**Kick-off: above-knee prosthetic leg with an electronically controlled knee**

Orthopaedic workshops need a complete left leg, from socket to foot, for heavy, active wearers who now avoid stairs and slopes. The workshop sends us a cast of the limb. It then fits, aligns and services the leg with its usual tools.

**Use**
- Wearer up to 150 kg, walking, kneeling with half the weight on the bent leg, and going down stairs step over step, which takes 165 N·m of braking at the knee.
- Walking swings the knee at up to 450 degrees a second and twists the leg with up to 50 N·m.
- The knee bends at least 120 degrees.
- A seated wearer can turn the shin across the other thigh by hand. It must lock again by itself.
- On a fault or a flat battery, the knee stiffens and does not give way.

**Size and mass**
- At most 3.3 kg without liner and shoe.
- Knee and shin within 95 mm wide and 115 mm deep, to go under trousers.
- Foot 270 mm long; knee centre 520 mm above the sole, within 5 mm. The workshop must be able to shorten the leg by 30 mm.

**Interfaces**
- Modular prosthetic standard: pyramids 16.5 mm across the flats on a 25 mm dome radius, held by M8 set screws; 34 mm tube; M36 x 1.5 thread at the socket.
- At least 6 degrees of tilt each way, above the knee and above the foot.

**Power and environment**
- 120 hours on a charge. Charging overnight without opening the leg. No cables outside.
- IP22. Structure to ISO 10328.

**Business**
- 2,000 legs a year, at no more than 3,000 euros each for parts and assembly.
- We machine, grind, weld, form sheet and wire, print and assemble. Suppliers give us castings, forgings, mouldings, laminates, heat treatment, coatings, springs and circuit boards.

The designer's answer:

**What the leg has to carry**

1. **Load cases.** The wearer weighs 150 × 9.8 = 1,470 N. I take push-off as 1.2 times that, 1,760 N, on the ball of the foot 134 mm ahead of the shin: 236 N·m at the ankle. Stairs ask 165 N·m of the knee. Kneeling puts 735 N about 100 mm from the knee axis: 74 N·m.

**A knee that brakes but does not drive**

2. **Oil does the braking.** A motor holding 165 N·m at 3 rad/s handles about 500 W, which no cell in this shin feeds for 120 hours. A friction drum of 35 mm radius needs 4.7 kN of friction, and it wears and grabs. A rotary oil vane would fit, but must seal along straight edges and corners. A linear damper uses bought round seals.

3. **Damper size.** The bore is 25 mm (491 mm²) and the rod 10 mm. The rod is pinned to the knee head on a 25 mm crank; the cylinder pivots 170 mm below the knee. The stroke is 44 mm. At the longest lever, 25 mm, stairs need 165 / 0.025 = 6.6 kN, or about 135 bar. A relief valve opens at 200 bar: 9.8 kN, or 245 N·m. Both pins run in PTFE-lined bushes at 9,800 / (10 × 12) = 82 MPa; the bushes are rated for 140.

4. **Throttles that stay where they are put.** A solenoid holding with 0.5 W would use 60 Wh in 120 hours; the cell holds 8.5. Each direction therefore gets a rotary spool, turned through 110 degrees by a small gear motor, which keeps its setting without current. I estimate 0.009 to 0.012 N·m to turn it; the motor is rated for 0.015. Each chamber refills through its own ball valve. A sprung reservoir takes the rod's volume and helps the knee to straighten.

5. **Ends of travel.** Straight, two polyurethane bumpers 33 mm ahead of the axis land on an aluminium yoke. The yoke stands on the bearing inserts, so the force closes through metal and not through the plastic frame. Bent, two soft sleeves stop the head at 135 degrees, with steel rings behind them. Kneeling loads these with 74 / 0.0196 = 3.8 kN.

**The shin**

6. **Moulded frame.** Milling it from aluminium starts with a block of about 85 × 100 × 280 mm, 6.7 kg, mostly turned to chips. Laminating 2,000 a year by hand also works against the cost aim. PPS with 40 % glass, 2.8 mm thick, is moulded open to the back, so ribs and bosses form in one pull. A screwed cover closes the calf.

7. **Metal where force enters.** The axle turns in two needle bearings in aluminium holders, bolted to inserts that are bonded to the cheeks. The frame is moulded over two lower inserts, which hold the clamp that carries tube and damper.

8. **Tube that feels the load.** The 34 mm aluminium tube is pressed 45 mm onto a titanium receiver. Strain gauges inside the receiver read load and ankle moment. Titanium strains about 1.8 times as much as steel at the same stress, which gives a clearer signal. Its 30/24 mm spigot has a section modulus of 1,580 mm³, so 236 N·m gives about 150 MPa. Pure titanium yields at about 275 MPa and would leave little in hand against fatigue; the receiver is therefore of Ti-6Al-4V, which yields at about 830.

**Foot, turning joint and socket**

9. **Steel spring leaf.** Carbon would save several hundred grams, but laminated leaves cost more than leaves cut from sheet. The cost aim decided for steel, but mass and fatigue now call for carbon. The J-shaped leaf is 8 × 40 mm. Across its lower bolt hole, 31.6 mm of width remains: 1,760 N × 150 mm / 337 mm³ = 780 MPa, if the clamped joint takes no share. The aluminium sole leaf and a polyurethane wedge take the heel strike.

10. **Turning joint above the knee.** Only there does the whole shin swing across. Holding 50 N·m by friction at 21 mm radius needs some 15 kN of clamping, too much for a hand. A sprung, tapered pin drops into one notch instead, and a button frees it. At 15.5 mm radius it carries 3.2 kN.

11. **Socket.** A hot sheet of PETG is drawn over each wearer's cast, which serves as the mould. A cup screwed through its floor clamps the wall against a three-pronged anchor.

**Power, sensing and leads**

12. One 2.3 Ah cell feeds the leg, and a coil behind the cover charges it. Sensors read knee angle, tube load, motion and oil temperature. All leads run inside; the tube's lead has an inline plug, so that the tube comes off for cutting. A reserve capacitor holds 1.2 J, where one throttle stroke takes 0.1 J.

**Making**

- Moulded: frame, covers, carrier, lid, wedge, stops, foot shell. They need draft, and the frame needs slides for its collar and cheeks.
- Milled from 7075: knee head, holders, upper inserts, clamp, cylinder, ankle body. Bores that must line up are reamed in one set-up.
- Turned, then hardened and ground: axle, pins, rod, spools, sleeves.
- Laser-cut: leaves, bearing rings, shims, motor bracket.
- Bought: needle bearings, bushes, seals, relief valve, gear motors, cell, coil, screws.

**Assembly and service**

1. Build the damper, evacuate it and fill it.
2. Fit the clamp, main board and cell into the frame; clamp the tube.
3. Join head, damper, axle, holders and inserts outside the frame. Plug in the leads, lay the unit in from behind, and bond the inserts while the axle keeps them in line.
4. Close the cover; add foot, turning joint and socket; align.

For service, four screws open the cover, and the damper's filling and bleeding plugs are separate.

**Check against the brief**

- 150 kg and ISO 10328: to be tested. The steel leaf works near its fatigue limit, the tube's press fit can fret the titanium spigot and weaken it, and I estimate 70 to 110 MPa in the frame's rib corners. All need the cyclic test before release. Ahead of it I must calculate the fretted spigot's strength and the PETG socket's fatigue and creep.
- 165 N·m on stairs: not shown yet. From 10 to 95 degrees of bend the damper holds at least 179 N·m at 200 bar, but the relief valve's tolerance and the oil's heat must still be reckoned in. Nearer the ends the lever shortens, and below 5 and above 100 degrees the relief valve opens first; at 0 degrees it gives 150 N·m. The buyer is to be asked whether stairs need 165 there; if so, the bore must grow.
- 450 degrees a second: to be tested; it moves about 96 ml of oil a second.
- Bend of 120 degrees: met, 135.
- Kneeling with half the weight: to be tested, at 3.8 kN on the stops.
- Twist of 50 N·m: to be tested, for wear of the lock's slot and slip of the tube. One M5 screw clamps the tube, and its grip needs a sum first.
- Shin turns by hand and locks itself: turning is drawn, locking not shown. The spring ends with about 8 N on the pin; friction is still to be set against that.
- Stiffens on a fault: missed, and to be tested once mended. The throttles hold without current, so one that stands open when its motor or controller fails stays open, and the wearer can fall.
- Mass of 3.3 kg: missed, at an estimated 3.8 kg. The steel leaf is the main cause.
- 95 × 115 mm: met, 86 × 104 mm over the inserts in the cheeks, the kneeling pad and the calf.
- Foot 270 mm: met. Knee height: met, 518 mm.
- Shortening by 30 mm: met; the clamp stands 43 mm above the load sensor's board. Folding the lead into the shorter tube is to be tried.
- Standard interfaces: met, with 16.5 mm flats, 25 mm dome radius, M8 screws, 34 mm tube and M36 x 1.5.
- Usual tools: met for aligning, with a 4 mm hexagon key. How a workshop evacuates and refills the damper has yet to be laid down.
- Tilt of 6 degrees: met, 7. Beyond 3 degrees one set screw is exchanged for an M8 x 16.
- 120 hours: missed with an aged cell, to be tested with a new one. 0.07 W × 120 h = 8.4 Wh, and a new cell holds 8.5, so an aged one falls short.
- Overnight charging, closed: met; 2.3 Ah at 0.4 A takes about 6 hours.
- No cables outside: met.
- IP22: to be tested.
- 3,000 euros: not costed. The moulded frame serves it; the sum, with the carbon leaf, is due before release.

**To be done next**

The model that follows has none of this yet; all four hold up its release.

1. Flexion throttle: a spring that turns the dead motor back and shuts it when motor, controller or current fails; its force, a stronger motor and the holding current have to be worked out. It cannot move a jammed gear, so the drive needs an endurance test as well.
2. Main leaf: carbon laminate, sized for fatigue, at a higher price. What then still exceeds 3.3 kg must come off the steel turning joint.
3. Frame: rounder rib corners and thicker ribs, sized for the fatigue strength of PPS; they add grams.
4. Cell: at least 8.4 / 0.8 = 10.5 Wh, for ageing to 80 %, plus what the spring costs.

design.py (build123d, millimetres) builds the pieces and their assembly, and ends with product, the parts list, where each made piece names the folder of its shop programs. Its other words: bodies: what moves as one, the first standing still; joins: how the copies of a body hold; joints: a tree, each at 0 in the pose drawn; stops: copies that meet at the end of a range; loops: pins that close a linkage; springs: their two ends; order: each copy with the way it comes from, and how far; show: about six seconds of the product at work; stands: false if it is held, hung or bolted down; mounted: what a wall, door or bench holds; bends: pressed aside as the other moves; edge: stands at a table's edge; limbs: a latch, tab or flap that bends as part of its piece; carries: the load of its use; yearly: how many are made in a year; spec: the ratings, loads, sizes and flows of such a product; drives: what moves each axis; tools: tool points with their payload; harnesses: wires and cables with their ends, holds and runs, cut to length. Part 1 of 4:

FILE: design.py
"""Left above-knee prosthesis: socket, rotation adapter, microprocessor hydraulic knee, sensor tube and leaf-spring foot.

The shin's axes start on the knee axis: X runs up the shin, Y to the back, Z to the inner side.
"""

import math
from collections import namedtuple
from functools import cache

from build123d import *


# A hole: its mouth, way, size and depth. With a pitch, d is the thread, which is tapped so deep.
Bore = namedtuple("Bore", "at along d depth pitch tapped flat reamed", defaults=(0, 0, False, False))
# A turned groove: diameter of its floor, lower flank, width.
Groove = namedtuple("Groove", "d z width")
# Outlines are corners (u, v) or (u, v, radius). Turned profiles are (diameter, z), or (diameter, z, radius of the arc that ends there).
PX, NX, PY, NY, PZ, NZ = (1, 0, 0), (-1, 0, 0), (0, 1, 0), (0, -1, 0), (0, 0, 1), (0, 0, -1)
SIDES = (1, -1)


def sin(degrees):
    return math.sin(math.radians(degrees))


def cos(degrees):
    return math.cos(math.radians(degrees))


def tan(degrees):
    return math.tan(math.radians(degrees))


def symmetric(half):
    """A whole outline from the corners on one side of its first axis."""
    return [*half, *((u, -v, *r) for u, v, *r in reversed(half))]


def both_ends(half):
    """A whole turned profile from its lower half."""
    return [*half, *((d, -z) for d, z in reversed(half))]


# ---- Pose and main lengths
KNEE_HEIGHT = 80.8
FLEXION, FULL_FLEXION = 100, 135
TURNED_IN = 90  # of the rotation adapter, from its walking place
ALIGNMENT = 7  # each way, at the pyramids
TUBE_BOTTOM, TUBE_TOP = -348, -207
ANKLE_TOP, SOLE = -374.5, -518
BOND = 0.1  # epoxy line
LEAD_IN = 0.4  # chamfer of the reamed and fine-bored seats
FINE, RELIEF_R = 1, 0.5  # pitch of the fine threads, and corners of the adapter's thread reliefs

# ---- Frame
# x, front, half width of the front, crease, half width, widest line, back
FRAME_ROWS = [
    (-262, -22, 12, -11, 22, -1, 22),
    (-249, -24.5, 14, -11, 24, 1, 26),
    (-211, -33, 18, -6, 30, 13, 35),
    (-184, -39, 19, -2, 34.5, 19, 40),
    (-146, -45, 21, 2, 40, 26, 47),
    (-122, -48, 23, -3, 41, 29, 50),
    (-99, -50, 25, -13, 41, 25, 49),
    (-76, -51, 27, -27, 41, 15, 43),
    (-52, -52, 29, -38, 41, 7, 22),
    (-28, -52, 30, -42, 41, 7, 15),
    (-2, -51, 30, -38, 41, 10, 18),
    (8, -49.5, 29, -31, 41, 9, 16),
    (14, -46, 28, -22, 40.5, 5, 12),
    (18, -42, 27, -17, 38.5, 1, 7),
    (20.5, -36, 25, -15, 35, -3, 2),
]
FRAME_HALF, FRAME_WALL, FRAME_TOP = 41, 2.8, 20
CHEEK_DRAFT, DRAFT, RIB_DRAFT = 3, 1, 0.6
CREASE_W, CREASE_DROP = 1.4, 1.2
FRAME_END = [(-251, -60), (-252, -15, 8), (-257, -7, 8), (-258, -1), (-256, 60)]  # the scalloped lower end, from the side
COLLAR_TOP = -243  # below it the frame closes round the clamp
SKIRT_INSIDE = (-247.4, -22.1, 12, -10, 21.3, 0, 22.3)
HEAD_SLOT_FRONT, HEAD_SLOT_HALF = -39.5, 22  # the stop yoke fills its front
PAD_BOTTOM, PAD_TOP, PAD_HALF, PAD_RISE = -54, 10, 28, 1.5  # kneeling pad
PAD_ROUND, PAD_CORNER, PAD_BASE, PAD_FACE, PAD_LEAN = 24, 7, -46, -56, 4
OVAL_AT, OVAL_L, OVAL_W, OVAL_ANGLE, OVAL_DEPTH, OVAL_T = (-94, 13), 45, 13, -33, 1.2, 1.6
AXIS_MARK_D, AXIS_MARK_DEPTH = 5, 0.5  # dimple on the knee axis, for alignment
RIB_T, WEB_T = 2, 3.2
SADDLES = (-232, -222, -212)  # ribs under the tube clamp
PIVOT_WEB = [(COLLAR_TOP, -18.6), (-194, -18.6), (-185, -12), (-175, -12), (-164, -32, 20), (-150, -43), (-150, -60), (COLLAR_TOP, -60)]  # ties collar and insert boss to the front wall
BOSS_D, PILOT_D, PILOT_DEPTH = 6, 2.4, 14  # for tapping screws 2.9
COVER_BOTTOM, COVER_TOP, COVER_WALL, COVER_GAP = COLLAR_TOP + 0.5, -105, 2.2, 0.3
SCALLOP_X, SCALLOP_R = -109, 26  # clears socket and anchor in full flexion at any alignment
COVER_SCREWS = [(x, y, s * z) for x, y, z in ((-112, -4.5, 33), (-177, -2, 25.5)) for s in SIDES]
WELL_D, WELL_BORE, WELL_FLOOR, WELL_L, WELL_FLARE, SCREW_CLEAR = 9, 6.2, 2, 60, 1.3, 3.2
CHARGER_AT, CHARGER_LEAN, CHARGER_D, COIL_SEAT_D = (-160, 45.4, 0), 10.5, 40, 33  # flat seat of the charging pad

# ---- Pyramid and receiver: the modular prosthetic standard, heights from the pyramid's seat
DOME_R, DOME_D, DOME_RIM = 25, 36, 1.5
DOME_CENTRE = DOME_RIM - math.sqrt(DOME_R**2 - DOME_D**2 / 4)


def on_dome(d):
    return d, DOME_CENTRE + math.sqrt(DOME_R**2 - d**2 / 4)


PYRAMID_FLATS, PYRAMID_NECK, PYRAMID_WIDEST, PYRAMID_TOP, FLANK, PYRAMID_ROOT, PYRAMID_D = 16.5, 6, 16.5, 19, 14, 3, 19.5
PYRAMID_THREAD, PYRAMID_STUD, PYRAMID_HOLE, PYRAMID_TAPPED = 12, 14, 17.1, 15.5
# Threads are timed to faced seats. A shim, picked from grades 0.01 apart (3.6 degrees), brings the pyramid square to the walking plane
# between 50 and 75 N m; there the cross holes are in line, and the pin is driven in
SHIM_T, SHIM_BORE = 0.5, PYRAMID_THREAD + 0.3
PYRAMID = [(10.6, -PYRAMID_STUD), (PYRAMID_THREAD, 0.7 - PYRAMID_STUD), (PYRAMID_THREAD, SHIM_T), (DOME_D, SHIM_T), (DOME_D, DOME_RIM),
           (2 * math.sqrt(DOME_R**2 - (PYRAMID_NECK - DOME_CENTRE) ** 2), PYRAMID_NECK, -DOME_R), (PYRAMID_D, PYRAMID_NECK), (PYRAMID_D, PYRAMID_WIDEST), (15, PYRAMID_TOP)]
PYRAMID_RELIEF = Groove(10.6, SHIM_T - 2, 2)
CROSS_PIN_D, CROSS_PIN_L, CROSS_PIN_Z = 4, 20, -10
PYRAMID_BORE = Bore((0, PYRAMID_THREAD / 2, CROSS_PIN_Z), NY, CROSS_PIN_D, PYRAMID_THREAD + 1)
RECEIVER_D, RECEIVER_BORE, RECEIVER_CORNER, RECEIVER_EAVES, RECEIVER_ROOF = 38, 24.8, 5, 17.5, 20.2
RECEIVER_RIM = on_dome(32)[1]
RECEIVER_HOLLOW = [on_dome(32), (*on_dome(RECEIVER_BORE), -DOME_R), (RECEIVER_BORE, RECEIVER_EAVES), (22, RECEIVER_ROOF)]
RECEIVER_SKIRT = [(35, RECEIVER_RIM), (RECEIVER_D, 4.6)]
SET_SCREW_D, SET_SCREW_L, SET_SCREW_PITCH, SET_SCREW_Z = 8, 12, 1.25, 12.4
SET_SCREW_R = PYRAMID_FLATS / 2 - (PYRAMID_WIDEST - SET_SCREW_Z) * tan(FLANK)
SET_SCREW_TIPS = [Rot(0, 0, a) * Pos(SET_SCREW_R, 0, SET_SCREW_Z) * Rot(0, 90 + FLANK, 0) for a in (0, 90, 180, 270)]
RECEIVER_BORES = [Bore(tuple((t * Pos(0, 0, 14)).position), tuple(-Plane(t).z_dir), SET_SCREW_D, 13, SET_SCREW_PITCH, 12.5) for t in SET_SCREW_TIPS]

# ---- Rotation adapter, on the same heights
ADAPTER_D, ADAPTER_FLOOR, ADAPTER_LIP, ADAPTER_SHOULDER, ADAPTER_END = 48, 30.6, 31.5, 36.5, 46.5
SOCKET_THREAD, SOCKET_PITCH = 36, 1.5  # threaded socket anchor M36 x 1.5
GLIDE_T, LARGE_GLIDE, SMALL_GLIDE = 1.2, (38.2, 43), (20.4, 28)
ADAPTER_FACE = ADAPTER_FLOOR + GLIDE_T
ADAPTER_SPIGOT = ADAPTER_FLOOR + 0.2
# The top turns on a post of the base. The stud is tightened onto the post's end with 70 N m, or 30 kN, and its flange holds the top down;
# the small ring is ground to leave the end play. A screw of another pitch locks the stud, and would hold the leg on by itself.
POST_D, POST_PLAY, SMALL_GLIDE_Z, END_PLAY = 20, 0.04, 40.5, 0.04
POST_TOP = SMALL_GLIDE_Z + GLIDE_T + END_PLAY
ADAPTER_BASE = [*RECEIVER_SKIRT, (RECEIVER_D, 15), (ADAPTER_D, 20.5), (ADAPTER_D, ADAPTER_LIP - 0.3), (ADAPTER_D - 0.6, ADAPTER_LIP)]
POST = [(POST_D - POST_PLAY, ADAPTER_LIP), (POST_D - POST_PLAY, POST_TOP - 0.6), (POST_D - 0.5, POST_TOP)]
RECESS_IN, RECESS_OUT, RECESS_CORNER = POST_D + 0.2, 46.6, 0.5
BASE_POCKETS = [Bore((14.7 * cos(a), 14.7 * sin(a), ADAPTER_FLOOR), NZ, 8, 8.6, flat=True) for a in range(55, 306, 50)]  # they save weight and hold grease
ARCH_D, ARCH_Z, ARCH_FLOOR = 20, 9.5, 18.5  # the arched flats round the alignment screws
ARCHES = [Bore((x * ADAPTER_D / 2, y * ADAPTER_D / 2, ARCH_Z), (-x, -y, 0), ARCH_D, ADAPTER_D / 2 - ARCH_FLOOR, flat=True) for x, y, _ in (PX, PY, NX, NY)]
LOCK_Z, LOCK_FREE, LOCK_TRAVEL, TRACK_D, TRACK_TOP = 24.7, 12.5, 3, 30.2, 34
ADAPTER_TOP = [(37.8, ADAPTER_SPIGOT), (37.8, ADAPTER_FACE), (ADAPTER_D, ADAPTER_FACE), (ADAPTER_D, ADAPTER_SHOULDER - 0.3), (ADAPTER_D - 0.6, ADAPTER_SHOULDER),
               (SOCKET_THREAD, ADAPTER_SHOULDER), (SOCKET_THREAD, ADAPTER_END - 1), (34, ADAPTER_END)]
LOCK_TRACK = [(TRACK_D, ADAPTER_SPIGOT), (TRACK_D, TRACK_TOP - 0.3), (TRACK_D - 0.6, TRACK_TOP)]  # the freed lock pin runs here
ADAPTER_TOP_HOLLOW = [(POST_D, TRACK_TOP), (POST_D, SMALL_GLIDE_Z - 0.4), (POST_D + 0.6, SMALL_GLIDE_Z), (28.6, SMALL_GLIDE_Z), (28.6, ADAPTER_END)]
ADAPTER_RELIEF, POST_GLAND = Groove(33.8, ADAPTER_SHOULDER, 3), Groove(22.4, 36, 2)
STUD_THREAD, STUD_L, STUD_FLANGE, STUD_END, STUD_FLATS = 14, 10.2, 46, 51, 17
STUD = [(12.6, POST_TOP - STUD_L), (STUD_THREAD, POST_TOP - STUD_L + 0.7), (STUD_THREAD, POST_TOP), (SMALL_GLIDE[1], POST_TOP), (SMALL_GLIDE[1], STUD_FLANGE - 1), (SMALL_GLIDE[1] - 2, STUD_FLANGE)]
STUD_RELIEF = Groove(12.6, POST_TOP - 2, 2)
STUD_BORES = [Bore((0, 0, STUD_END), NZ, 9, STUD_END - STUD_FLANGE, flat=True), Bore((0, 0, STUD_END), NZ, 5.5, 21)]
STUD_SEAT = Bore((0, 0, POST_TOP), NZ, STUD_THREAD, 13.4, FINE, 11.8, flat=True)
STUD_SCREW_SEAT = Bore((0, 0, RECEIVER_ROOF), PZ, 5, 12, 0.8, 10)
BUTTON_SIDE = -90  # from the back to the outer side, where neither a seat nor the damper meets the button
# The lock pin is a self-locking wedge, which stands 9 deep in the base's slot; the spring drives it home there and in the top's notch.
# All three are hardened: 50 N m of twist press the slot's lip with 560 MPa, and 1.1 of travel are left to take up wear.
DOG_L, DOG_W, DOG_TAPER, DOG_STEM = 4, 7.5, 5, 4
DOG_FOOT, DOG_TOP, SLOT_FLOOR, SLOT_END, SLOT_CORNER_D, NOTCH_END = 21.5, TRACK_TOP - 0.3, 21.3, 18.6, 3.2, 19.8
DOG_BORE = Bore((DOG_L / 2, 0, LOCK_Z), NX, DOG_STEM - 0.03, DOG_L + 1)
LOCK_FLOOR, LOCK_TAIL, LOCK_END, BUTTON_FOOT = 4.5, LOCK_FREE - DOG_L / 2, 27, 24.3
LOCK_SEAT = Bore((ADAPTER_D / 2, 0, LOCK_Z), NX, 6, ADAPTER_D / 2 - LOCK_FLOOR, flat=True)
LOCK = [(DOG_STEM - 0.6, LOCK_TAIL), (DOG_STEM, LOCK_TAIL + 0.5), (DOG_STEM, LOCK_TAIL + DOG_L), (5.85, LOCK_TAIL + DOG_L), (5.85, LOCK_END - 0.3), (5.2, LOCK_END)]
LOCK_GROOVE = Groove(4.3, 19, 1.5)
BUTTON = [(10, BUTTON_FOOT), (10, LOCK_END + 0.2), (8.4, LOCK_END + 1)]
BUTTON_BORE = Bore((0, 0, BUTTON_FOOT), PZ, 5.9, LOCK_END - BUTTON_FOOT, flat=True)

# ---- Anchor and socket, each with heights from its own lower end
ANCHOR_H, ANCHOR_SEAT, ANCHOR_LUG, LUG_HALF, SLIT = 13.5, 21, 29.5, 8, 2
# A cross slit frees two jaws on the adapter's thread. The ring above it, with the cup's thread and the prongs, is closed and takes none of the pinch.
# On a close thread (4H/4h), 4.5 N m on the screw hold 80 N m of twist. The jaws face the inner side, where walking bends the ring least.
JAW_H, JAW_ROOT, JAW_SIDE = 10.5, 4, 90
CROSS_SLIT = ANCHOR_H - JAW_H
PRONG_W, PRONG_TOP, PRONG_HUB_D, PRONG_BLEND = 22, 46, 46, 10.5
ANCHOR_BLANK = [(65, 0), (65, ANCHOR_SEAT), (82, PRONG_TOP - 8), (82, PRONG_TOP - 0.7), (80.6, PRONG_TOP)]
ANCHOR_HOLLOW = [(47, ANCHOR_SEAT), (77.7, PRONG_TOP)]
ANCHOR_SCREW = (24.5, LUG_HALF, JAW_H / 2)
ANCHOR_BORES = {
    "adapter": Bore((0, 0, 0), PZ, SOCKET_THREAD, PRONG_TOP + 1, SOCKET_PITCH, ANCHOR_SEAT + 4, flat=True),
    "spot face": Bore((ANCHOR_SCREW[0], 2 * LUG_HALF, ANCHOR_SCREW[2]), NY, 9, LUG_HALF, flat=True),
    "clear": Bore(ANCHOR_SCREW, NY, 5.5, LUG_HALF - SLIT / 2),
    "pinch": Bore(ANCHOR_SCREW, NY, 5, 22, 0.8, 20),
}
SOCKET_SEAT = ADAPTER_SHOULDER + ANCHOR_SEAT + BOND
SOCKET_WALL = 5.5
# The brim dips under the seat bone. It flares away from the limb by 40 degrees, and ends in a fully rounded, polished lip.
BRIM_Z, BRIM_HALF, BRIM_LEAN, FLARE, LIP_R = 198, 80, 12, 40, 2.9
BRIM = Pos(0, 0, BRIM_Z) * Rot(0, BRIM_LEAN, 0)
LIP = (BRIM_HALF - SOCKET_WALL / 2 * cos(FLARE), SOCKET_WALL / 2 * sin(FLARE))  # radius and height of its middle, in the brim's axes
# height, half width, half depth, lean
SOCKET_ROWS = [(0, 22, 22, 0), (2.45, 24.8, 24.8, 0), (15, 32.2, 32.2, 0), (30, 40.8, 40.8, 0), (60, 53, 52, 0), (110, 63, 61, 0), (150, 68.5, 66.5, 7), (181, 72.5, 72.5, BRIM_LEAN),
               (191, 75.4, 75.4, BRIM_LEAN), (BRIM_Z, BRIM_HALF, BRIM_HALF, BRIM_LEAN), (204, 86.5, 86.5, BRIM_LEAN)]
# A cup inside the socket screws through its floor into the anchor, and clamps the wall against the prongs; heights from the socket's end
CUP_FOOT, CUP_SHOULDER, CUP_FLOOR, CUP_RIM = -10, 5.4, 8, 27
CUP_CONE = [(41.6, 8), (46, 12), (57.4, 20), (62.3, 24), (65.7, CUP_RIM)]
SOCKET_CUP = [(34, CUP_FOOT), (SOCKET_THREAD, CUP_FOOT + 1), (SOCKET_THREAD, CUP_SHOULDER), (39.8, CUP_SHOULDER), *CUP_CONE, (CUP_CONE[-1][0], CUP_RIM + 0.8)]
SOCKET_CUP_RELIEF = Groove(33.8, CUP_SHOULDER - 3, 3)
SOCKET_CUP_DISH = [(35, CUP_FLOOR), (63.2, CUP_RIM + 0.8)]
SOCKET_CUP_BORES = [Bore((0, 0, CUP_FOOT), PZ, 28, CUP_FLOOR - CUP_FOOT - 4, flat=True), *(Bore((10 * s, 0, CUP_FLOOR), NZ, 4, 2) for s in SIDES)]  # for a pin spanner
SOCKET_HOLE = Bore((0, 0, 0), PZ, SOCKET_THREAD + 0.5, 2 * SOCKET_WALL, flat=True)
VALVE_AT, VALVE_LEAN, VALVE_D, VALVE_FLANGE_D, VALVE_H = (0, 56.5, 80), 10, 16, 24, 6

# ---- Knee head, in the shin's axes with the knee straight
HEAD_TOP, HEAD_HALF, HEAD_BACK, NOSE_UNDER, NOSE_TIP, HAUNCH, PYRAMID_AHEAD = 30, 19, 27, 23.7, -44, -25, 8
HEAD = [(HEAD_TOP, NOSE_TIP, 1), (HEAD_TOP, HEAD_BACK, 3), (13, HEAD_BACK, 10), (-12, 7, 6), (-12, -9, 6), (NOSE_UNDER, HAUNCH, 3), (NOSE_UNDER, NOSE_TIP, 1)]
NOSE_TAPER = [(-26, HEAD_HALF), (NOSE_TIP, 10.5)]
HUB_D, HUB_HALF = 18, 21
CRANK, CRANK_ANGLE = 25, 43  # dead centre lies 2 degrees past full flexion
CRANK_PIN = (CRANK * cos(CRANK_ANGLE), CRANK * sin(CRANK_ANGLE))
FORK_FLOOR, FORK_HALF = 7.5, 6.2
AXLE_D, AXLE_HALF, AXLE_FLAT, AXLE_FLAT_L = 12, 32, 5.4, 8
PIN_SEAT_D, PIN_D, UPPER_PIN_L = 10, 9.98, 36  # both pins are f7, for ISO 3547 bushes in H7 seats
UPPER_PIN = both_ends([(PIN_D - 1, -UPPER_PIN_L / 2), (PIN_D, 1 - UPPER_PIN_L / 2)])
BUMPER_Y, BUMPER_Z, BUMPER_L, BUMPER_W, BUMPER_H, BUMPER_R = -33, 6.7, 12, 13.2, 4.3, 1.5
BUMPER_STEM = [(3.9, 0), (3.9, 3.6), (5, 3.9), (3.6, 5.8)]  # it ends in a barb
HEAD_BORES = {
    "axle": Bore((0, 0, HUB_HALF), NZ, AXLE_D + 0.02, 44, reamed=True),
    "pin": Bore((*CRANK_PIN, HEAD_HALF), NZ, PIN_D - 0.03, 42, flat=True, reamed=True),
    "pyramid": Bore((HEAD_TOP, -PYRAMID_AHEAD, 0), NX, PYRAMID_THREAD, PYRAMID_HOLE, FINE, PYRAMID_TAPPED, flat=True),
    "inner bumper": Bore((HEAD_TOP, BUMPER_Y, BUMPER_Z), NX, 4, 8),
    "outer bumper": Bore((HEAD_TOP, BUMPER_Y, -BUMPER_Z), NX, 4, 8),
    **{f"cross pin {s}": Bore((HEAD_TOP + CROSS_PIN_Z, -PYRAMID_AHEAD, s * HEAD_HALF), (0, 0, -s), CROSS_PIN_D, HEAD_HALF - 4) for s in SIDES},
    "set screw": Bore((-12, 0, 0), PX, 5, 11, 0.8, 9),
}
BARB_SEATS = [Bore((HEAD_TOP, BUMPER_Y, s * BUMPER_Z), NX, 5.5, 2.3) for s in SIDES]
CAP_WALL, CAP_BACK, CAP_TIP, CAP_TOP, CAP_UNDER, DRUM_R = 1.5, -2, -46, 31.6, 22.1, 30
CAP_HALF, CAP_SHOULDER, CAP_TIP_HALF, DRUM_CROWN, DRUM_EDGE = 20.6, -27, 12, 15, 9
CAP_HUB_R, CAP_DOME_R, CAP_NOTCH_HALF = 12.5, 23, 13.6
AXLE = [(11, -AXLE_HALF), (AXLE_D, 1 - AXLE_HALF), (AXLE_D, AXLE_HALF - 1), (11, AXLE_HALF)]
MAGNET_D, MAGNET_H, CUP_D, CUP_H = 6, 2.5, 8.4, 4.5  # the brass cup keeps the steel axle from shorting the magnet's field
MAGNET_CUP = [(CUP_D - 0.8, -CUP_H), (CUP_D, 0.4 - CUP_H), (CUP_D, 0)]
MAGNET_POCKET = Bore((0, 0, 0), NZ, MAGNET_D + BOND, MAGNET_H, flat=True)
AXLE_BORES = [Bore((0, 0, AXLE_HALF), NZ, CUP_D + BOND, CUP_H, flat=True), Bore((0, 0, -AXLE_HALF), PZ, 7, 54)]

# ---- Bearing holders, pivot inserts and flexion stop
HOLDER_IN, HOLDER_T, HOLDER_R, HOLDER_BASE, HOLDER_BACK, HOLDER_END = 22, 10, 11, -16, -4, -44
KEY_X, KEY_W, KEY_H, HOLDER_SCREW_STEP = -24, 4, 2, 14
HOLDER_SCREWS = [KEY_X + s * HOLDER_SCREW_STEP / 2 for s in SIDES]
HOLDER = [(HOLDER_R, HOLDER_R, 10.5), (-HOLDER_R, HOLDER_R, 10.5), (-HOLDER_R, HOLDER_BACK, 1.6), (HOLDER_END, HOLDER_BACK, 3), (HOLDER_END, HOLDER_BASE, 3),
          (KEY_X - KEY_W / 2, HOLDER_BASE), (KEY_X - KEY_W / 2, HOLDER_BASE - KEY_H, 0.5), (KEY_X + KEY_W / 2, HOLDER_BASE - KEY_H, 0.5), (KEY_X + KEY_W / 2, HOLDER_BASE), (-3, HOLDER_BASE, 6), (HOLDER_R, -6, 9)]
STOP_R, STOP_L, STOP_Y, STOP_BAR_D, STOP_SPIGOT_D, STOP_COLLAR = 7.5, 5.5, -10.5, 8, 5.9, 7
STOP_X = -(HEAD_BACK + STOP_R - STOP_Y * cos(FULL_FLEXION)) / sin(FULL_FLEXION)
STOP_END, STOP_BORE = HOLDER_IN + HOLDER_T - 1, STOP_BAR_D - 0.4
STOP_BAR = both_ends([(STOP_SPIGOT_D - 0.8, -STOP_END), (STOP_SPIGOT_D, 0.4 - STOP_END), (STOP_SPIGOT_D, 0.1 - HOLDER_IN), (STOP_BAR_D, 0.1 - HOLDER_IN), (STOP_BAR_D, -STOP_COLLAR),
                      (STOP_BAR_D + 1, -STOP_COLLAR)])  # the collar keeps the two stops clear of the rod eye
FLEXION_STOP = both_ends([(2 * STOP_R - 1, -STOP_L / 2), (2 * STOP_R, 0.5 - STOP_L / 2)])
STOP_RING_D, STOP_RING_L = 14.6, 9.2  # the head lands on steel 0.9 degrees after the soft stops, short of dead centre
STOP_RING = both_ends([(STOP_RING_D - 0.6, -STOP_RING_L / 2), (STOP_RING_D, 0.3 - STOP_RING_L / 2)])
STOP_RING_BORE = Bore((0, 0, STOP_RING_L / 2), NZ, STOP_BAR_D + 0.25, STOP_RING_L + 3)
SENSOR_SCREWS = [(-10.5, -10.5), (KEY_X, -10.5)]
HOLDER_BORES = {
    "bearing": Bore((0, 0, HOLDER_T), NZ, 15.97, 11, flat=True, reamed=True),
    "stop": Bore((STOP_X, STOP_Y, HOLDER_T), NZ, STOP_SPIGOT_D + 0.2, 11),
    **{f"sensor {k}": Bore((*at, HOLDER_T), NZ, 2, 11.6, 0.4, 11) for k, at in enumerate(SENSOR_SCREWS)},
    **{f"screw {k}": Bore((x, HOLDER_BACK, HOLDER_T / 2), NY, 5.5, 14) for k, x in enumerate(HOLDER_SCREWS)},
}
# Each insert is bonded to its cheek by a wide flange, lies between two ribs, and is screwed down at the end that the damper's thrust lifts.
INSERT_L, INSERT_FLOOR, INSERT_BACK, INSERT_FLANGE, INSERT_SLOT = 62, -27, 6, 1.5, 5
HORN_FRONT, HORN_FROM, HORN_OUT, HORN_ROOT = -35, 20, 31.3, 2  # at both ends: one stands on the screw's boss, the other carries the stop yoke
INSERT_SCREW, INSERT_BOSS_D, INSERT_PILOT_D = (-48.5, HOLDER_BASE, 27), 8.6, 3.6


def cheek_inside(y):
    return FRAME_HALF - FRAME_WALL + y * tan(CHEEK_DRAFT)


INSERT = [(HOLDER_BASE, HOLDER_IN, 0.5), (HOLDER_BASE, cheek_inside(HOLDER_BASE) - BOND - INSERT_FLANGE, 1), (INSERT_BACK, cheek_inside(INSERT_BACK) - BOND - INSERT_FLANGE, 0.5),
          (INSERT_BACK, cheek_inside(INSERT_BACK) - BOND, 0.5), (INSERT_FLOOR, cheek_inside(INSERT_FLOOR) - BOND, 0.5),
          (INSERT_FLOOR, HORN_OUT), (HORN_FRONT, HORN_OUT, 0.5), (HORN_FRONT, HOLDER_IN, 0.5)]
BETWEEN_HORNS = [(-HORN_FROM, HORN_FRONT), (-HORN_FROM, INSERT_FLOOR, HORN_ROOT), (HORN_FROM, INSERT_FLOOR, HORN_ROOT), (HORN_FROM, HORN_FRONT)]
INSERT_SLOTS = [(k * (SENSOR_SCREWS[0][0] - KEY_X), SENSOR_SCREWS[0][1]) for k in (-1, 0, 1)]  # the sensor screws' heads pass here
INSERT_HOLES = [Bore((s * (INSERT_SCREW[0] - KEY_X), *INSERT_SCREW[1:]), NY, 4.5, 20) for s in SIDES]
INSERT_SINK = 5
INSERT_SINKS = [hole._replace(d=8.2, depth=INSERT_SINK, flat=True) for hole in INSERT_HOLES]
INSERT_BORES = [Bore((s * HOLDER_SCREW_STEP / 2, HOLDER_BASE, HOLDER_IN + HOLDER_T / 2), NY, 5, 14.5, 0.8, 13) for s in SIDES]
KEYWAY_W, KEYWAY_DEPTH, KEYWAY_L = KEY_W + 0.2, KEY_H + 1.5, HOLDER_T + 1
KEYWAY = [(s * KEYWAY_W / 2, y, 1.8) for s, y in ((-1, HOLDER_BASE - KEYWAY_DEPTH), (1, HOLDER_BASE - KEYWAY_DEPTH), (1, HOLDER_BASE + 4), (-1, HOLDER_BASE + 4))]

# ---- Extension stop
# The bumpers land on a yoke that stands on the horns of the upper inserts, so that the force closes through metal, past the frame.
# A push-off with the knee straight (127 N m, or 3.8 kN) bends the yoke with 130 MPa.
ANVIL_X, ANVIL_HALF, YOKE_FRONT = NOSE_UNDER - BUMPER_H, 21, BUMPER_Y - BUMPER_L / 2
YOKE_SEAT, YOKE_UNDER, YOKE_TAB, YOKE_BACK, YOKE_IN, YOKE_HALF = KEY_X + INSERT_L / 2, 4.5, KEY_X + HORN_FROM, -DRUM_R - 0.2, 22.5, 31
YOKE = [(YOKE_TAB, HORN_FRONT, 0.5), (YOKE_SEAT, HORN_FRONT), (YOKE_SEAT, YOKE_BACK, 0.5), (10, YOKE_BACK, 3), (15, YOKE_FRONT + BUMPER_L, 3), (ANVIL_X, YOKE_FRONT + BUMPER_L, 0.5),
        (ANVIL_X, YOKE_FRONT, 0.5), (5.5, YOKE_FRONT, 2), (2.5, HORN_FRONT - 6, 1), (YOKE_TAB, HORN_FRONT - 6, 1)]
YOKE_PLAN = symmetric([(YOKE_UNDER, YOKE_IN, 4), (YOKE_TAB, YOKE_IN), (YOKE_TAB, YOKE_HALF), (3.5, YOKE_HALF, 2), (9.3, 28, 2), (13.4, ANVIL_HALF, 3.5), (ANVIL_X, ANVIL_HALF)])
YOKE_BORES = [Bore((2 * KEY_X - INSERT_SCREW[0], HORN_FRONT, s * INSERT_SCREW[2]), NY, 4, 9, 0.7, 7.5) for s in SIDES]

# ---- Tube clamp with the damper's lower pivot
TUBE_D, TUBE_WALL = 34, 2.4  # heavy-duty prosthetic tube
PIVOT_X = -170
CLAMP_D, CLAMP_BOTTOM, CLAMP_ROOF, CLAMP_END = 41, -251, -203, -161
# The damper's thrust goes into the frame at two places: the clamp's shoulder leans with the collar's draft and seats on it all round,
# and a hollow dowel round each ear screw keys the ear to its insert.
CLAMP_NECK_D = 37.4
CLAMP_SHOULDER = Plane((COLLAR_TOP, 0, 0), z_dir=(cos(DRAFT), sin(DRAFT), 0))
EAR_DOWEL_D, EAR_DOWEL_L, EAR_WASHER = 8, 20, (5.3, 10, 2)  # the thick washer bridges the dowel's hole
LUG_BOTTOM, LUG_STEP, LUG_BACK, SLIT_TOP = -237, CLAMP_D / 2, 25.5, -209
EAR_FRONT, EAR_BACK, EAR_Z, EAR_SCREW_X = -11, 3, 11.5, -185
CLAMP_SCREW, KEY_NOTCH = (-232, 21, -LUG_HALF), 7
CLAMP_SLIT, PIN_MOUTH = 2.5, PIN_SEAT_D + 0.2
CLAMP_FORK = symmetric([(CLAMP_ROOF, FORK_HALF, 5.5), (CLAMP_END + 12, FORK_HALF)])
CLAMP_BORES = {
    "tube": Bore((CLAMP_BOTTOM, 0, 0), PX, TUBE_D + 0.05, TUBE_TOP - CLAMP_BOTTOM, flat=True, reamed=True),
    "lead": Bore((TUBE_TOP, 0, 0), PX, 10, 9),
    "pin": Bore((PIVOT_X, 0, -CLAMP_D / 2), PZ, PIN_SEAT_D, CLAMP_D + 2, reamed=True),
    "spot face": Bore((*CLAMP_SCREW[:2], -12), PZ, 9, 12 - LUG_HALF, flat=True),
    "clear": Bore(CLAMP_SCREW, PZ, 5.5, LUG_HALF, flat=True),
    "pinch": Bore(CLAMP_SCREW, PZ, 5, 20, 0.8, 18),
    **{f"pin screw {s}": Bore((PIVOT_X, -4, s * EAR_Z), NY, 4, 10, 0.7, 8.6) for s in SIDES},
    **{f"ear screw {s}": Bore((EAR_SCREW_X, EAR_BACK, s * EAR_Z), NY, EAR_DOWEL_D, 15) for s in SIDES},
}
# The frame is moulded over the lower inserts. Its plastic fills their grooves, which a push-off (2 kN each) presses with 20 MPa; a knurl keeps them from turning.
BUSH_D, BUSH_L, BUSH_BOSS_D = 12, 23.4, 16.6
BUSH = [(8, -BUSH_L), (BUSH_D, 2.6 - BUSH_L), (BUSH_D, 0)]
BUSH_GROOVES = [Groove(9, z, 3) for z in (-16.5, -11.5)]
BUSH_BORES = [Bore((0, 0, 0), NZ, EAR_DOWEL_D, 6.8, flat=True), Bore((0, 0, 0), NZ, 5, 17.8, 0.8, 16.4)]
BUSH_SEATS = [Plane((EAR_SCREW_X, EAR_FRONT, s * EAR_Z), z_dir=PY).location for s in SIDES]
LOWER_PIN_HALF, PIN_FLAT_FROM = 17, 7.5
LOWER_PIN = both_ends([(PIN_D - 1, -LOWER_PIN_HALF), (PIN_D, 0.8 - LOWER_PIN_HALF)])
LOWER_PIN_BORES = [Bore((0, EAR_BACK, s * EAR_Z), NY, 4.3, 9) for s in SIDES]

# ---- Damper, from its lower pivot with X along the rod
# Bore 25 on a lever of 20 to 25 mm: the 165 N m of stairs ask for 135 to 170 bar; the relief valve opens at 200 bar, or 200 to 245 N m.
# Each chamber empties into the reservoir through its own throttle, and refills from it through its own check valve.
BORE_D, BORE_FLOOR, BORE_MOUTH, BARREL_D, BARREL_TOP, GUIDE_THREAD = 25, 37, 105, 32, 115, 27
BLOCK_BOTTOM, BLOCK_STEP, BLOCK_TOP, BLOCK_FRONT, BLOCK_BACK, BLOCK_HALF, BLOCK_WAIST = 10.5, 22, 50, -21, 25, 27, 13.5
BLOCK = symmetric([(BLOCK_FRONT, BLOCK_HALF, 7), (BLOCK_BACK, BLOCK_HALF, 2.5)])
EYE_R, EYE_W = 10.5, 12
EYE_BORE = Bore((0, 0, EYE_W / 2), NZ, 12, 14, reamed=True)
LOWER_EYE = symmetric([(BLOCK_BOTTOM + 1, 20), (BLOCK_BOTTOM, 20), (BLOCK_BOTTOM, EYE_R, 5.5), (-EYE_R, EYE_R, 10)])
VALVE_Z, THROTTLE_Y, CHECK_Y, RELIEF_Y, PRESSURE_X, RETURN_X, UPPER_PORT_X = 20, 16, -14, 6, 39, 28, 97
GALLERY_D, RISER_D, RISER_Z, GALLERY_RIB_R, RIB_BLEND = 4.5, 7, -21, 6.75, 13
BLEED_THREAD, BLEED_PLUG_L = 8, 8  # a parallel plug that seats on a copper ring, and does not wedge its boss
BLEED_SEAT, BLEED_EDGE = BARREL_TOP - 2, RISER_Z + 6.1  # its seat is stepped down, so that the insert's screw passes its head
UPPER_PORT_D, UPPER_PORT_W, UPPER_PORT_OFFSET = 16, 3, 10.3  # a crescent, cut from the bore into the riser
RESERVOIR_X, RESERVOIR_D, RESERVOIR_MOUTH, RESERVOIR_DEPTH, RESERVOIR_THREAD = 23.5, 20, -13, 31.5, 22
PLUG_D, PLUG_L, CHECK_THREAD, BALL_D, SEAL_RING_T = 5, 3.6, 10, 7, 1
SEAT_D, SEAT_FLOOR, SEAT_L, SEAT_BORE = 9, 29, 5, 4.5  # the steel sleeves of the throttles and seats of the check balls are pressed in
RELIEF_X, RELIEF_L = 30.2, 6.5
PROBE_D, PROBE_L, PROBE_PROUD = 3, 10, 2  # thermistor for the oil's temperature


def gallery(at, along, length):
    """The seat of a plug, and the oil way behind it."""
    return [Bore(at, along, PLUG_D, PLUG_L, reamed=True), Bore(tuple(Vector(at) + Vector(along) * PLUG_L), along, GALLERY_D, length)]


GALLERIES = {
    **{f"pressure {s}": gallery((PRESSURE_X, BLOCK_BACK, s * VALVE_Z), NY, 33) for s in SIDES},
    **{f"return {s}": gallery((RETURN_X, BLOCK_BACK, s * VALVE_Z), NY, 36.4) for s in SIDES},
    **{f"reservoir port {s}": gallery((RETURN_X, 18, s * BLOCK_HALF), (0, 0, -s), 18) for s in SIDES},
    "lower port": gallery((PRESSURE_X, 0, BLOCK_HALF), NZ, 12),
    "relief": gallery((BLOCK_STEP, RELIEF_Y, VALVE_Z), PX, 13),
}
BRACKET_SCREWS = [(43, BLOCK_BACK, 8 * s) for s in SIDES]
CYLINDER_BORES = {
    "bore": Bore((BORE_MOUTH, 0, 0), NX, BORE_D, BORE_MOUTH - BORE_FLOOR, flat=True, reamed=True),
    "guide": Bore((BARREL_TOP, 0, 0), NX, GUIDE_THREAD, BARREL_TOP - BORE_MOUTH, FINE, 8.4, flat=True),
    "eye": EYE_BORE,
    "reservoir": Bore((RESERVOIR_X, RESERVOIR_MOUTH, 0), PY, RESERVOIR_D, RESERVOIR_DEPTH, flat=True, reamed=True),
    "sump": Bore((RESERVOIR_X, RESERVOIR_MOUTH + RESERVOIR_DEPTH, 0), PY, 16, 2, flat=True),  # its shoulder keeps the piston's seal off the port
    "reservoir cap": Bore((RESERVOIR_X, BLOCK_FRONT, 0), PY, RESERVOIR_THREAD, RESERVOIR_MOUTH - BLOCK_FRONT, FINE, 6.4, flat=True),
    "filling": Bore((RESERVOIR_X, BLOCK_BACK, 0), NY, 5, 8, 0.8, 6.5),
    "bleeding": Bore((BLEED_SEAT, 0, RISER_Z), NX, BLEED_THREAD, 12, FINE, 9, flat=True),
    "riser": Bore((BLEED_SEAT - 12, 0, RISER_Z), NX, RISER_D, BLEED_SEAT - 12 - PRESSURE_X),
    "probe": Bore((45.5, 0, BLOCK_HALF), NZ, PROBE_D + BOND, PROBE_L - PROBE_PROUD),
    **{f"throttle {s}": Bore((BLOCK_TOP, THROTTLE_Y, s * VALVE_Z), NX, SEAT_D - 0.02, BLOCK_TOP - SEAT_FLOOR, flat=True, reamed=True) for s in SIDES},
    **{f"check {s}": Bore((BLOCK_TOP, CHECK_Y, s * VALVE_Z), NX, SEAT_D - 0.03, BLOCK_TOP - SEAT_FLOOR, flat=True, reamed=True) for s in SIDES},
    **{f"check plug {s}": Bore((BLOCK_TOP, CHECK_Y, s * VALVE_Z), NX, CHECK_THREAD, 13, FINE, 8.6, flat=True) for s in SIDES},
    **{f"bracket {s}": Bore(at, NY, 3, 8, 0.5, 6.8) for s, at in zip(SIDES, BRACKET_SCREWS)},
}
ROD_D, ROD_L, ROD_THREAD, ROD_STUB, ROD_EYE_R, ROD_EYE_L, ROD_NECK = 10, 73, 8, 9, 9, 21, 5.6
ROD = [(6.6, -ROD_STUB), (ROD_THREAD, 0.7 - ROD_STUB), (ROD_THREAD, 0), (ROD_D, 0), (ROD_D, ROD_L - 1.5), (ROD_D - 0.8, ROD_L), (ROD_THREAD, ROD_L), (ROD_THREAD, ROD_L + ROD_STUB - 0.7), (6.6, ROD_L + ROD_STUB)]
ROD_RELIEFS = [Groove(6.6, -2, 2), Groove(6.6, ROD_L, 2)]
ROD_EYE = symmetric([(ROD_EYE_R, ROD_EYE_R, 8.8), (-3, ROD_EYE_R, 9), (-10, ROD_NECK, 6), (-ROD_EYE_L, ROD_NECK, 0.5)])
ROD_EYE_BORES = [EYE_BORE, Bore((-ROD_EYE_L, 0, 0), PX, ROD_THREAD, 12.4, FINE, 10.6, flat=True)]
PISTON_L = 10
PISTON = [(24, -PISTON_L), (24.9, 0.5 - PISTON_L), (24.9, -0.5), (24, 0)]
PISTON_GROOVE = Groove(17.5, -6.6, 3.2)  # ISO 7425-1, for a bore of 25
PISTON_BORE = Bore((0, 0, 0), NZ, ROD_THREAD, 15, FINE, 12.5)
PISTON_BORES = [Bore((6.5 * s, 0, -PISTON_L), PZ, 2.5, 2) for s in SIDES]  # for a pin spanner
GUIDE = [(24, -16), (24.95, -15), (24.95, -7.4), (25.6, -7.4), (GUIDE_THREAD, -6.7), (GUIDE_THREAD, 0), (29.6, 0), (29.6, 2.5), (28.6, 3)]
GUIDE_GROOVES = [Groove(22.6, -14, 2), Groove(25.6, -2, 2)]
ROD_SEAL_D, ROD_SEAL_H, ROD_SEAL_Z, WIPER_D, WIPER_H = 18, 5, -7.5, 16, 3
GUIDE_HOLLOW = [(ROD_SEAL_D + 0.6, -16), (ROD_SEAL_D, -15.6), (ROD_SEAL_D, ROD_SEAL_Z), (ROD_D + 0.05, ROD_SEAL_Z), (ROD_D + 0.05, 0), (WIPER_D, 0), (WIPER_D, WIPER_H)]
CIRCLIP_GROOVE = Groove(19, -14.6, 1.1)
GUIDE_BORES = [Bore((11.5 * s, 0, 3), NZ, 2.5, 1.8) for s in SIDES]  # for a pin spanner
RESERVOIR_EMPTY, RESERVOIR_CROWN, SPRING_POCKET_D = 14.5, 6, 18  # the piston's face with the knee straight: 1.25 ml of oil in reserve
RESERVOIR_PISTON = [(19.4, -12), (19.9, -11.6), (19.9, -0.6), (19.2, 0)]
RESERVOIR_GROOVE = Groove(17.6, -4.5, 2)
RESERVOIR_POCKET = Bore((0, 0, -12), PZ, SPRING_POCKET_D, 12 - RESERVOIR_CROWN, flat=True)
HOLD_BACK = Bore((0, 0, -RESERVOIR_CROWN), PZ, 3, 4.8, 0.5, 4, flat=True)  # a screw through the cap holds the piston here while the damper is filled
RESERVOIR_CAP_L, RESERVOIR_CAP_FLOOR = 5, -15.5
CAP_NOSE = Groove(20.5, -17.5, 17.5)
RESERVOIR_CAP = [(CAP_NOSE.d, CAP_NOSE.z), (CAP_NOSE.d, 0), (RESERVOIR_THREAD, 0), (RESERVOIR_THREAD, RESERVOIR_CAP_L - 0.7), (20.6, RESERVOIR_CAP_L)]
RESERVOIR_CAP_POCKET = Bore((0, 0, RESERVOIR_CAP_L), NZ, SPRING_POCKET_D, RESERVOIR_CAP_L - RESERVOIR_CAP_FLOOR, flat=True)
RESERVOIR_VENTS = [Bore((x, 0, CAP_NOSE.z), PZ, d, 4) for x, d in ((-5, 2), (0, 3.4), (5, 2))]  # they also take the pin spanner and that screw
# A throttle, from the block's top. Two opposed ports balance the spool. As it turns, its two notches leave them at 54 degrees;
# two tapering slits then meter the stance, from 0.4 mm2 down to nothing at 100 degrees.
SPOOL_D, SPOOL_PLAY, SLEEVE_L, SLEEVE_TOP, PORT_D, PORT_Z, VALVE_SHUT = 5, 0.022, 18, 3.8, 2.5, PRESSURE_X - BLOCK_TOP, 110  # pressing the sleeve in takes 0.005 of the play
SLEEVE = [(8.4, -SLEEVE_L), (SEAT_D, 0.8 - SLEEVE_L), (SEAT_D, 0), (11, 0), (11, 1), (7.6, 1), (7.6, SLEEVE_TOP)]
SLEEVE_GROOVES = [Groove(7.2, PORT_Z - 2, 4), Groove(7.4, -5.5, 1.5)]
SLEEVE_PORT = Bore((SEAT_D / 2, 0, PORT_Z), NX, PORT_D, SEAT_D)
SPOOL_FOOT, SPOOL_TOP, STEM_D = -SLEEVE_L - 0.02, 4.7, 4.2  # the reservoir's pressure holds its foot against the sleeve
SPOOL = [(6.2, SPOOL_FOOT - 1.2), (6.2, SPOOL_FOOT), (SPOOL_D - SPOOL_PLAY, SPOOL_FOOT), (SPOOL_D - SPOOL_PLAY, 0), (STEM_D, 1.2), (STEM_D, SPOOL_TOP - 0.3), (STEM_D - 0.6, SPOOL_TOP)]
SPOOL_GLAND = Groove(6.7, -2.3, 1.5)  # in the sleeve, so that the seal passes no port
SPOOL_DRAIN = Groove(4, -5.5, 1.5)  # the notches run up into it, so oil that leaks from the ports goes to the reservoir before it reaches the seal
NOTCH_W, NOTCH_FLOOR, NOTCH_TOP, METER_W, METER_END, METER_OFFSET = 2, 0.8, SPOOL_DRAIN.z, 0.4, 70, 0.65
STOP_PIN_D, STOP_PIN_L, STOP_PIN_Z, WINDOW_FLOOR = 2, 8, 2.5, 1.2  # the pin meets the ends of the sleeve's window when open and when shut
SPOOL_BORE = Bore((SPOOL_D / 2, 0, STOP_PIN_Z), NX, STOP_PIN_D, SPOOL_D + 1)
# The coupling drives the pin by a slot and touches nothing else, so the motor may stand 0.4 off the spool's axis.
COUPLING = [(12, 1.4), (12, 11.2), (11.4, 11.5)]
COUPLING_BORES = [Bore((0, 0, 1.4), PZ, 8.5, 3.8, flat=True), Bore((0, 0, 1.4), PZ, 3.05, 12), Bore((6, 0, 8.2), NX, 3, 7, 0.5, 5.8)]
COUPLING_SLOT, COUPLING_SLOT_TOP = 2.06, 4.2
BRACKET_T, BRACKET_R, BRACKET_BOTTOM, BRACKET_FRONT, BRACKET_HALF, MOTOR_FACE = 1, 1, 39, 9, 25, 64.5
HOOD_WALL, HOOD_BOTTOM, HOOD_TOP, HOOD_FRONT, HOOD_HALF = 1.2, 70, 95.5, 7.5, 26.8  # keeps drips and fingers off the motors
MOTOR_W, MOTOR_T, GEARBOX_L, MOTOR_L, ENCODER_L, ENCODER_LIP = 12, 10, 9, 15, 5, 2.4  # N20 gear motor
SHAFT_D, SHAFT_L, SHAFT_FLAT, MOTOR_BOSS_D, MOTOR_SCREW_STEP = 3, 9.5, 1, 4, 9


def pin_spacing(flexion):
    """From the damper's lower pivot to its pin in the knee head."""
    return math.hypot(CRANK * cos(CRANK_ANGLE + flexion) - PIVOT_X, CRANK * sin(CRANK_ANGLE + flexion))


def reservoir_face(flexion):
    """Where the oil that the rod displaces puts the reservoir's piston."""
    return RESERVOIR_EMPTY - (pin_spacing(0) - pin_spacing(flexion)) * (ROD_D / RESERVOIR_D) ** 2


DAMPER_LEAN = math.degrees(math.asin(CRANK * sin(CRANK_ANGLE + FLEXION) / pin_spacing(FLEXION)))

BALL_X = SEAT_FLOOR + SEAT_L + math.sqrt(BALL_D**2 - SEAT_BORE**2) / 2
CHECK_SEAT = [(SEAT_D - 0.6, 0), (SEAT_D, 0.5), (SEAT_D, SEAT_L)]
CHECK_SPRING_X, CHECK_PLUG_L = BALL_X + 2.1, 8
# wire, outside diameter, active coils, free length, fitted length
CHECK_SPRING = (0.4, 6.4, 3.5, 7, BLOCK_TOP + SEAL_RING_T - CHECK_PLUG_L - CHECK_SPRING_X)
# It is the extension assist too: through the oil it pushes the rod out with 50 N at 0 degrees (0.8 N m) and 73 N at 65 (1.8 N m).
RESERVOIR_SPRING = (2.6, 17.6, 9, 58, reservoir_face(FLEXION) - RESERVOIR_CROWN - BLOCK_FRONT - RESERVOIR_CAP_FLOOR)
LOCK_SPRING = (0.7, 5.7, 4, 10.6, LOCK_TAIL - LOCK_FLOOR)

# ---- Electronics
MAIN_BOARD_AT, MAIN_BOARD_L, MAIN_BOARD_W, MAIN_BOARD_T = (-94, -32, 0), 68, 46, 1.6
MAIN_BOARD_HOLES = [(x, y) for x in (-29.5, 29.5) for y in (-9, 9)]
SMALL_BOARD_T, SPACER_D, SPACER_L = 1, 4, 2.5
ANGLE_BOARD = [(6, -6), (-29, -6), (-29, 14), (6, 14)]
BOARD_CORNER = 2
MAIN_SOCKETS = {"BT1": (22, 0), "J2": (4, 19.5), "J3": (-16, -19.5), "J4": (-16, 19.5), "J5": (21, -19.5), "J6": (-30.5, -18), "J7": (21, 19.5)}  # JST SH
LID_WALL, LID_PLAY, LID_ROOM, LID_WELL_D = 1.2, 0.3, 4.8, 8.6
LID_WINDOWS = {"BT1": (6, 8), "J2": (7, 6), "J3": (13, 6), "J4": (11, 6), "J5": (9, 6), "J7": (7, 6)}  # the plugs fill them, and face the damper
ANGLE_SOCKET, SENSOR_BUS = (-25.5, -1.5), "VSENS SCL SDA GND"
CLIP_AT, CLIP_H, CLIP_BORE, WALL_CLIP_AT, WALL_LEAN = (35, 9), 2, 2.4, (-172, -38.25, 0), 9.3
LOAD_BOARD_D, LOAD_BOARD_DRAIN = 26, (0, -9.4)
GROMMET, GROMMET_BORE = [(13, -1), (13, 0), (10.3, 0), (10.3, 4)], 1.7
CELL_AT, CELL_L, CELL_W, CELL_T = (-23.5, -34, 0), 50, 34, 10
CARRIER_FLOOR, CARRIER_WALL, CARRIER_RIM, CARRIER_PLAY, CARRIER_EAR_W, CARRIER_NOTCH = 2.2, 1.5, 7, 0.3, 7, 12
CARRIER_SCREWS = [(-31, 14 * s) for s in SIDES]
COIL_D, COIL_BORE, FERRITE_D, COIL_T, FERRITE_T = 28, 12, 31, 1, 0.8
VIBRATOR_AT, VIBRATOR_D, VIBRATOR_T = (-15, -6), 10, 3
GAUGE_W, GAUGE_L, GAUGE_T, GAUGE_Z = 6, 8, 0.3, 25
COAT_T, COAT_LAP, LEAD_EXIT = 1.3, 1.7, (4, 1.4)  # silicone covers each gauge and its soldered joints; only the insulated leads come out

# ---- Sensor tube, on the lower pyramid's heights
RING_BOTTOM, RING_TOP = 21.5, TUBE_BOTTOM - ANKLE_TOP
# The tube is pressed onto the spigot over 1.5 diameters, down to the step in its bore. Its mouth stands clear, so all load passes the gauges
TUBE_SEAT_D, SPIGOT_D, GRIP_FROM, SPIGOT_TOP, SPIGOT_ROOT, GAUGE_BORE = 30, 30.06, 35, 80, 32, 24
TUBE_SEAT = [(d, z - RING_TOP) for d, z in ((TUBE_SEAT_D + 0.6, RING_TOP), (TUBE_SEAT_D + 0.6, GRIP_FROM - 1), (TUBE_SEAT_D, GRIP_FROM), (TUBE_SEAT_D, SPIGOT_TOP))]
RECEIVER_BEAD = [(RECEIVER_D, 14.5), (40.4, 16.9, -3), (RECEIVER_D, 19.3, -3)]
TUBE_RECEIVER = [*RECEIVER_SKIRT, *RECEIVER_BEAD, (37, 19.8), (37, RING_BOTTOM - 0.5), (36, RING_BOTTOM), (SPIGOT_ROOT, RING_BOTTOM), (SPIGOT_ROOT, RING_BOTTOM + 1.5),
                 (SPIGOT_D, RING_TOP - 0.5), (SPIGOT_D, SPIGOT_TOP - 1), (SPIGOT_D - 0.15, SPIGOT_TOP)]
# The load board, bonded all round, seals the gauge bore. Water from the tube passes it in a pipe that is bonded into board and floor
PIPE_D, PIPE_WALL = 3, 0.25
DRAIN = Bore((*LOAD_BOARD_DRAIN, RECEIVER_ROOF), PZ, PIPE_D + BOND, 4)
GAUGE_HOLLOW = [(GAUGE_BORE, 23.2), (GAUGE_BORE, SPIGOT_TOP - SMALL_BOARD_T), (LOAD_BOARD_D + 0.2, SPIGOT_TOP - SMALL_BOARD_T), (LOAD_BOARD_D + 0.2, SPIGOT_TOP)]
BLACK_RING = [(35.2, RING_BOTTOM), (36, RING_BOTTOM + 0.4), (36, RING_BOTTOM + 1.6), (35, RING_BOTTOM + 1.9), (35, RING_TOP - 0.3), (34.4, RING_TOP)]
BLACK_RING_BORE = SPIGOT_ROOT + BOND
SCALE_START, SCALE_STEP, SCALE_DASHES, SCALE_TICKS, SCALE_DEPTH, DASH_W, TICK_W = 13, 5, 11, 14, 0.25, 1.5, 1  # the length scale

# ---- Foot, size 27: X from the heel to the toes, Y to the outer side, Z up from the sole
SHIN_X, FOOT_TOP = 56, ANKLE_TOP - SOLE
FOOT_FLEX, FOOT_FLEX_AT = 10, (92, 0, 20)  # degrees that the main leaf gives under the toes, and about where
# The ankle body starts under its pyramid.
ANKLE_BACK, ANKLE_L, ANKLE_FLANGE, ANKLE_HALF, ANKLE_WEB, ANKLE_PLATE, ANKLE_LIP, ANKLE_LIP_HALF = -12, 50, 11, 20, 13, -6, 44, 15
WEB_FRONT, ANKLE_BLEND = [(13, -ANKLE_FLANGE, 2), (6, 1 - ANKLE_LIP, 1.5)], 2
ANKLE = [(ANKLE_BACK, -3), (-19, -3, 0.5), (-19, 0, 0.5), (19, 0, 1), (22, -3, 1), (22, -ANKLE_FLANGE, 1), *WEB_FRONT, (9, -ANKLE_LIP, 1), (9, -ANKLE_L, 1.5), (ANKLE_BACK, -ANKLE_L, 1.5)]
ANKLE_CORNERS = [[(22, 9), (11, ANKLE_HALF)], [(ANKLE_BACK, ANKLE_HALF), (-19, 9)]]  # cut off the flange
ANKLE_POCKET = [(30, -ANKLE_FLANGE), (ANKLE_PLATE, -ANKLE_FLANGE, 4), (ANKLE_PLATE, -ANKLE_LIP, 4), (30, -ANKLE_LIP)]
ANKLE_RELIEF = [(30, 8 - ANKLE_LIP), (ANKLE_PLATE, 8 - ANKLE_LIP, 4), (ANKLE_PLATE, -ANKLE_L - 4), (30, -ANKLE_L - 4)]
FOOT_BOLTS = (-24, -41)
ANKLE_BORES = [Bore((0, 0, 0), NZ, PYRAMID_THREAD, PYRAMID_HOLE, FINE, PYRAMID_TAPPED, flat=True), *(Bore((ANKLE_BACK, 0, z), PX, 8, 16.2, 1.25, 14.3, flat=True) for z in FOOT_BOLTS)]
ANKLE_PIN_BORE = Bore((ANKLE_BACK, 0, CROSS_PIN_Z), PX, CROSS_PIN_D, CROSS_PIN_L / 2 - ANKLE_BACK + 0.5)
# The main leaf's underside is milled to an even stress: a push-off of 1760 N on the ball gives at most 640 MPa; on the toes, about 700 all along and 17 mm of lift.
# Its toe is a thicker pad, so the edges of the screws' holes bear less than that: 260 to 650 MPa. A heel strike as hard bends the sole leaf with 150 MPa.
LEAF_T, LEAF_W, LEAF_R, LEAF_BEND, LEAF_UPRIGHT, LEAF_RUN = 8, 40, 64, 82, 54, 48  # the upright stands above the shell's rim
LEAF_TOE_R, LEAF_TOE_L, LEAF_SEAT = 80, 39, 8.8
LEAF_UNDERSIDE = [(35.6, 100), (35.6, 22.7, 69.5), (150, 10.4, 60), (160.5, 10.4, 12), (166, LEAF_SEAT, 3), (210, LEAF_SEAT)]
LEAF_TOP = FOOT_TOP - 3.5
LEAF_TOE_TOP = LEAF_TOP - LEAF_UPRIGHT - LEAF_R * sin(LEAF_BEND) - LEAF_RUN * cos(LEAF_BEND) - LEAF_TOE_R * (1 - sin(LEAF_BEND))
PLATE_T, PLATE_W, PLATE_L, BOLT_CLEAR = 3, 28, 38, 8.4  # spreads the foot bolts' grip
TOE_SLIT_W, TOE_SLIT_FROM, TOE_SLIT_D = 8, 28, 10
SOLE_Z, SOLE_T = 3, 8
SOLE_TOP = SOLE_Z + SOLE_T
SOLE_LEAF = symmetric([(13, 18, 15), (62, 20.5, 100), (125, 16.5, 100), (182, 28, 60), (222, 25, 18)])
SOLE_RAMP = (86, 140)  # between them its top falls to the main leaf's seat
SOLE_SLIT_W, SOLE_SLIT_FROM, SOLE_SLIT_D = 8, 150, 10
SOLE_SCREWS = [(x, 12.5 * s) for x in (174, 189.5) for s in SIDES]
SOLE_HOLE_D, SOLE_SINK_D = 6.6, 13.6  # for ISO 10642 M6
WEDGE_FROM, WEDGE_TO, WEDGE_W, WEDGE_H = 46, 82, 36, 34
WEDGE_CORES = [(52, 17.5, 6), (62, 19, 8), (72.5, 17, 5), (53, 28, 7)]  # x, z, diameter
# x, inner edge, outer edge, underside, top, fullness above, fullness below, widest line
SHELL_ROWS = [
    (0, -6, 6, 16, 36, 2, 2, 24),
    (2, -14, 14, 9, 52, 2.1, 2.3, 23),
    (6, -21, 21, 3, 72, 2.2, 3, 22),
    (14, -27, 27, 0, 96, 2.3, 4, 21),
    (32, -32, 32, 0, 114, 2.4, 4.5, 20),
    (56, -34, 34, 0, 118, 2.4, 4.5, 19),
    (86, -35, 37, 0, 89, 2.3, 4.5, 17),
    (116, -38, 41, 0, 65, 2.1, 4.5, 15),
    (152, -43, 45, 0, 52, 2.1, 5, 13),
    (190, -47, 47, 0, 36, 2.5, 5, 12),
    (215, -46, 45, 0, 29, 3.2, 5, 12),
    (232, -44, 30, 1, 24, 3.2, 4, 12),
    (245, -36, 6, 6, 18, 2.4, 2.5, 12),
]
SHELL_WALL = 2.6
HEEL_CATCH, TOE_CATCH, TOE_CATCH_HALF = 22, 215, 12  # edges of the ledges under which the sole leaf is tucked
SHELL_RIBS = (35, 50, 65, 155, 170, 185, 200)  # they hold the sole leaf by its edges
SHELL_RIM = [(-5, 92), (22, 77), (56, 69), (75, 77), (86, 102)]
BEAD_FOOT, BEAD_RISE = [(-7, 88), (21, 73), (56, 65), (78, 74), (90, 101)], 1
TOES = [(270, -30, 11.5), (266, -11, 9.5), (259, 5, 9), (249, 20, 8.5), (236, 34, 8)]  # tip, place across, radius
TOE_L, TOE_Z, TOE_RISE = 42, 12, 2


# ---- Sketches and features that the pieces share


def outline(plane, corners):
    with BuildSketch(plane) as sketch:
        Polygon(*(c[:2] for c in corners), align=None)
        for u, v, *radius in corners:
            if radius:
                fillet(sketch.vertices().sort_by_distance((u, v, 0))[0], radius[0])
    return sketch.sketch
